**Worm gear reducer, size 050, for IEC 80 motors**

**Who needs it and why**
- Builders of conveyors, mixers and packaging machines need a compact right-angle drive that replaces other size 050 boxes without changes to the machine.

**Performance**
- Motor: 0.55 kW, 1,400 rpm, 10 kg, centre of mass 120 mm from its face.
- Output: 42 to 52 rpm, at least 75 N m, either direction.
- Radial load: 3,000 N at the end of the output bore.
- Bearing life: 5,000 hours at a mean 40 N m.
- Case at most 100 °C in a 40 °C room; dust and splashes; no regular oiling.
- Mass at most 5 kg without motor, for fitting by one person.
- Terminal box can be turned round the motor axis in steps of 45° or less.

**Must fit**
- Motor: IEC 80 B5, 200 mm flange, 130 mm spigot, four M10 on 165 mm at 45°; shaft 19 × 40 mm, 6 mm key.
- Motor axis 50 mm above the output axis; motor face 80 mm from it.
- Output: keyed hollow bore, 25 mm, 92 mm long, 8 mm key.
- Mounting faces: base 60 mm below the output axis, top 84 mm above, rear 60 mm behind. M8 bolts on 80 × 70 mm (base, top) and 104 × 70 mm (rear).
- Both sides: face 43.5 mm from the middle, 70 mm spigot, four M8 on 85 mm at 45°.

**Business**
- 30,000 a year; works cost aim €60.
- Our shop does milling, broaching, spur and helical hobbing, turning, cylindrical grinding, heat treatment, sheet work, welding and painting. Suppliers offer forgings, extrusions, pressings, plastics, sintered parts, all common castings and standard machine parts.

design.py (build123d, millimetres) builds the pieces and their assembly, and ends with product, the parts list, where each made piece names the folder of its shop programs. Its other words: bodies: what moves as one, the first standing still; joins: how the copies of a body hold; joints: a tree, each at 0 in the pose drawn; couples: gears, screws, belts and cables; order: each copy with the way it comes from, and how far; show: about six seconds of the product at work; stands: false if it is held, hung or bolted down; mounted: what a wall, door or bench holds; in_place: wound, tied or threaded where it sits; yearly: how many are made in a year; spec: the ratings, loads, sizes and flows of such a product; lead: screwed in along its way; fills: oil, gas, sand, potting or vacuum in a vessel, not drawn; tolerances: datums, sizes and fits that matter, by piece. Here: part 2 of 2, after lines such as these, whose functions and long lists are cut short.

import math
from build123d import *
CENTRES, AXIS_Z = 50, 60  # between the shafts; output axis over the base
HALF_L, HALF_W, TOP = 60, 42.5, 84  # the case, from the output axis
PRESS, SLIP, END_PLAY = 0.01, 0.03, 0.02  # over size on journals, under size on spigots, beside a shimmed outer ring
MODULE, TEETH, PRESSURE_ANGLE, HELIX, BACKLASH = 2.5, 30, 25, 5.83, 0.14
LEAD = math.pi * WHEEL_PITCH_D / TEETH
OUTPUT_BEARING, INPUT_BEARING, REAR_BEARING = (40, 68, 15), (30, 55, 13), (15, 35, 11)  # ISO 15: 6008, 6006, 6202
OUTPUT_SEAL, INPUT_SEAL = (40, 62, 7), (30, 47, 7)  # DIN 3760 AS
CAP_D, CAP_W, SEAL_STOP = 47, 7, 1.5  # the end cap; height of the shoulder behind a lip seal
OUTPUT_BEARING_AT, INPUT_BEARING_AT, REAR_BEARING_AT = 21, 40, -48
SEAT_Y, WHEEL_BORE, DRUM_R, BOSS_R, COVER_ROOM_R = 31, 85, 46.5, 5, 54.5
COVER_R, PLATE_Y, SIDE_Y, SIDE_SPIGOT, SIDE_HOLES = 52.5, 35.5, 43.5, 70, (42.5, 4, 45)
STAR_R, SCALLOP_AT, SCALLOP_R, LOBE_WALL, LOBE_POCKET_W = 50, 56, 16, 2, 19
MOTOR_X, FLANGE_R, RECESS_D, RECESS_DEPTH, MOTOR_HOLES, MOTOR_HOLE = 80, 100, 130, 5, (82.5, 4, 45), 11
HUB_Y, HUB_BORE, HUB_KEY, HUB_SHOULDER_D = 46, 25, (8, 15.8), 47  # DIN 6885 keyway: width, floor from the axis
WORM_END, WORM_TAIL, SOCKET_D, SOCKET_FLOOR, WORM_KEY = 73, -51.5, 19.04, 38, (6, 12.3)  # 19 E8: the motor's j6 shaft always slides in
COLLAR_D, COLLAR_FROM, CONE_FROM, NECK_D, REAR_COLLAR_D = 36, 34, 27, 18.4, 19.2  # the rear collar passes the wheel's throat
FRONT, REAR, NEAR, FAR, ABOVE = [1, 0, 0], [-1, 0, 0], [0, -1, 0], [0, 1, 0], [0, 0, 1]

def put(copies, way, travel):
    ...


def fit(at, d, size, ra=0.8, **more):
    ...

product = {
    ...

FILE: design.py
    "joins": [
        ["Wheel rim-1", "Wheel hub-1", "overmould"],  # bronze cast round the hub's lugs
        ["Input bearing inner-1", "Worm shaft-1", "press"],
        ["Rear bearing inner-1", "Worm shaft-1", "press"],
        *[[f"Output bearing inner-{n}", "Wheel hub-1", "press"] for n in (1, 2)],
        *[[f"Output seal-{n}", f"Side cover-{n}", "press"] for n in (1, 2)],
        ["Input seal-1", "Motor flange-1", "press"],
        ["End cap-1", "Housing-1", "press"],
    ],
    "joints": [
        {"name": "input", "type": "hinge", "on": "case", "moves": "worm", "at": [0, 0, AXIS_Z + CENTRES], "axis": FRONT},
        {"name": "output", "type": "hinge", "on": "case", "moves": "wheel", "at": [0, 0, AXIS_Z], "axis": FAR},
    ],
    "couples": [{"follows": "output", "drive": "input", "ratio": -1 / TEETH, "between": ["Wheel rim-1", "Worm shaft-1"]}],
    "order": [
        {"put": ["Housing-1"]},
        put(["Bore circlip-1"], REAR, 30),
        {"group": "wheel", "steps": [
            {"put": ["Wheel hub-1"]},
            {"put": ["Wheel rim-1"], "in_place": "poured"},  # round the raw hub, before either is machined
            *[put([f"Output bearing inner-{n}", f"Output bearing outer-{n}"], way, 30) for n, way in ((1, NEAR), (2, FAR))]]},
        put(["@wheel"], NEAR, 95),
        *[step for n, way in ((1, NEAR), (2, FAR)) for step in (
            {"group": f"cover {n}", "steps": [{"put": [f"Side cover-{n}"]}, put([f"Cover O-ring-{n}", f"Cover shim-{n}"], [-v for v in way], 20)]},
            put([f"@cover {n}"], way, 30),
            put([f"Cover screw, thread lock-{8 * n - k}" for k in range(8)], way, 25),
            put([f"Output seal-{n}"], way, 12))],
        {"group": "worm", "steps": [
            {"put": ["Worm shaft-1"]},
            put(["Input bearing inner-1", "Input bearing outer-1"], FRONT, 40),
            put(["Worm shim-1"], FRONT, 25),
            put(["Input circlip-1"], FRONT, 25)]},
        {**put(["@worm"], FRONT, 120), "lead": LEAD, "at": [0, 0, AXIS_Z + CENTRES]},  # screwed in through the wheel's throat
        put(["Rear bearing inner-1", "Rear bearing outer-1"], REAR, 35),  # pressed on while the worm's socket end is backed up
        put(["Rear circlip-1"], REAR, 20),
        put(["Flange shim-1"], FRONT, 25),
        {"group": "flange", "steps": [{"put": ["Motor flange-1"]}, put(["Flange O-ring-1"], REAR, 10)]},
        put(["@flange"], FRONT, 25),
        put([f"Flange screw, thread lock-{n}" for n in range(1, 7)], FRONT, 35),
        put(["Input seal-1"], FRONT, 25),
        put(["End cap-1"], REAR, 15),
        put(["Plug ring-1"], ABOVE, 12),
        put(["Oil plug-1"], ABOVE, 20),
    ],
    "show": [{"move": {"input": 180 * TEETH}, "seconds": 7, "steady": True}],
    "fills": [{"in": "Housing-1", "of": "synthetic gear oil", "litres": 0.15}],
    "tolerances": {
        "Housing": {"datums": [[HALF_L, 0, CENTRES + 30], [50, 0, CENTRES], [0, 25, 0]], "features": [
            fit([50, 0, CENTRES], INPUT_BEARING[1], "H7"), fit([-42, 0, CENTRES], REAR_BEARING[1], "H7", position=0.03),
            fit([0, 25, 0], WHEEL_BORE, "H7", position=0.04), fit([-54, 0, CENTRES], CAP_D, "H8", ra=1.6)]},
        "Side cover": {"datums": [[STAR_R, 0, SEAT_Y], [WHEEL_BORE / 2, 0, 29]], "features": [
            fit([WHEEL_BORE / 2, 0, 29], WHEEL_BORE - SLIP, "js7", ra=1.6), fit([SIDE_SPIGOT / 2, 0, 45], SIDE_SPIGOT - SLIP, "js7", ra=1.6),
            fit([0, 0, 30], OUTPUT_BEARING[1], "H7", position=0.03), fit([0, 0, 42], OUTPUT_SEAL[1], "H8", ra=1.6)]},
        "Motor flange": {"datums": [[0, 32, HALF_L], [INPUT_BEARING[1] / 2, 0, HALF_L - 1]], "features": [
            fit([INPUT_BEARING[1] / 2, 0, HALF_L - 1], INPUT_BEARING[1] - SLIP, "js7", ra=1.6),
            fit([0, 0, MOTOR_X - 2], RECESS_D, "H8", ra=1.6, position=0.05), fit([0, 0, 62], INPUT_SEAL[1], "H8", ra=1.6)]},
        # The journals of worm and hub are k6, given as js6 about the middle of that band
        "Worm shaft": {"datums": [[0, COLLAR_D / 2 - 1, INPUT_BEARING_AT], [0, INPUT_BEARING[0] / 2, 48]], "features": [
            fit([0, 0, 48], INPUT_BEARING[0] + PRESS, "js6", ra=0.4), fit([0, 0, -43], REAR_BEARING[0] + PRESS, "js6", ra=0.4),
            fit([0, 0, 60], SOCKET_D, "H8", position=0.02)]},
        "Wheel hub": {"features": [
            *[fit([0, 0, z], OUTPUT_BEARING[0] + PRESS, "js6", ra=0.4) for z in (30, -30)], fit([0, 0, 0], HUB_BORE, "H8", ra=1.6)]},
    },
    "stands": False,
    "mounted": ["Housing-1"],
    "spec": {
        "size": [HALF_L + MOTOR_X, 2 * FLANGE_R, AXIS_Z + CENTRES + FLANGE_R], "grams": 4000, "rpm": 1400,
        "mates": [["Motor flange-1", "IEC 80 B5 input"],
                  ["Worm shaft-1", "keyed hub 19", [WORM_END, 0, AXIS_Z + CENTRES], FRONT],
                  ["Wheel hub-1", "keyed hub 25"], ["Side cover-1", "worm box 050"], ["Side cover-2", "worm box 050"]],
        "loads": [{"joint": "output", "newton_metres": 84}, {"on": "Wheel hub-1", "newtons": 3380, "way": [0, 0, -1]}],
        "work": [{"drive": "input", "by": "motor", "out": "output", "travel": 360 / TEETH, "newtons": 84000, "rated": 3950}],
    },
}
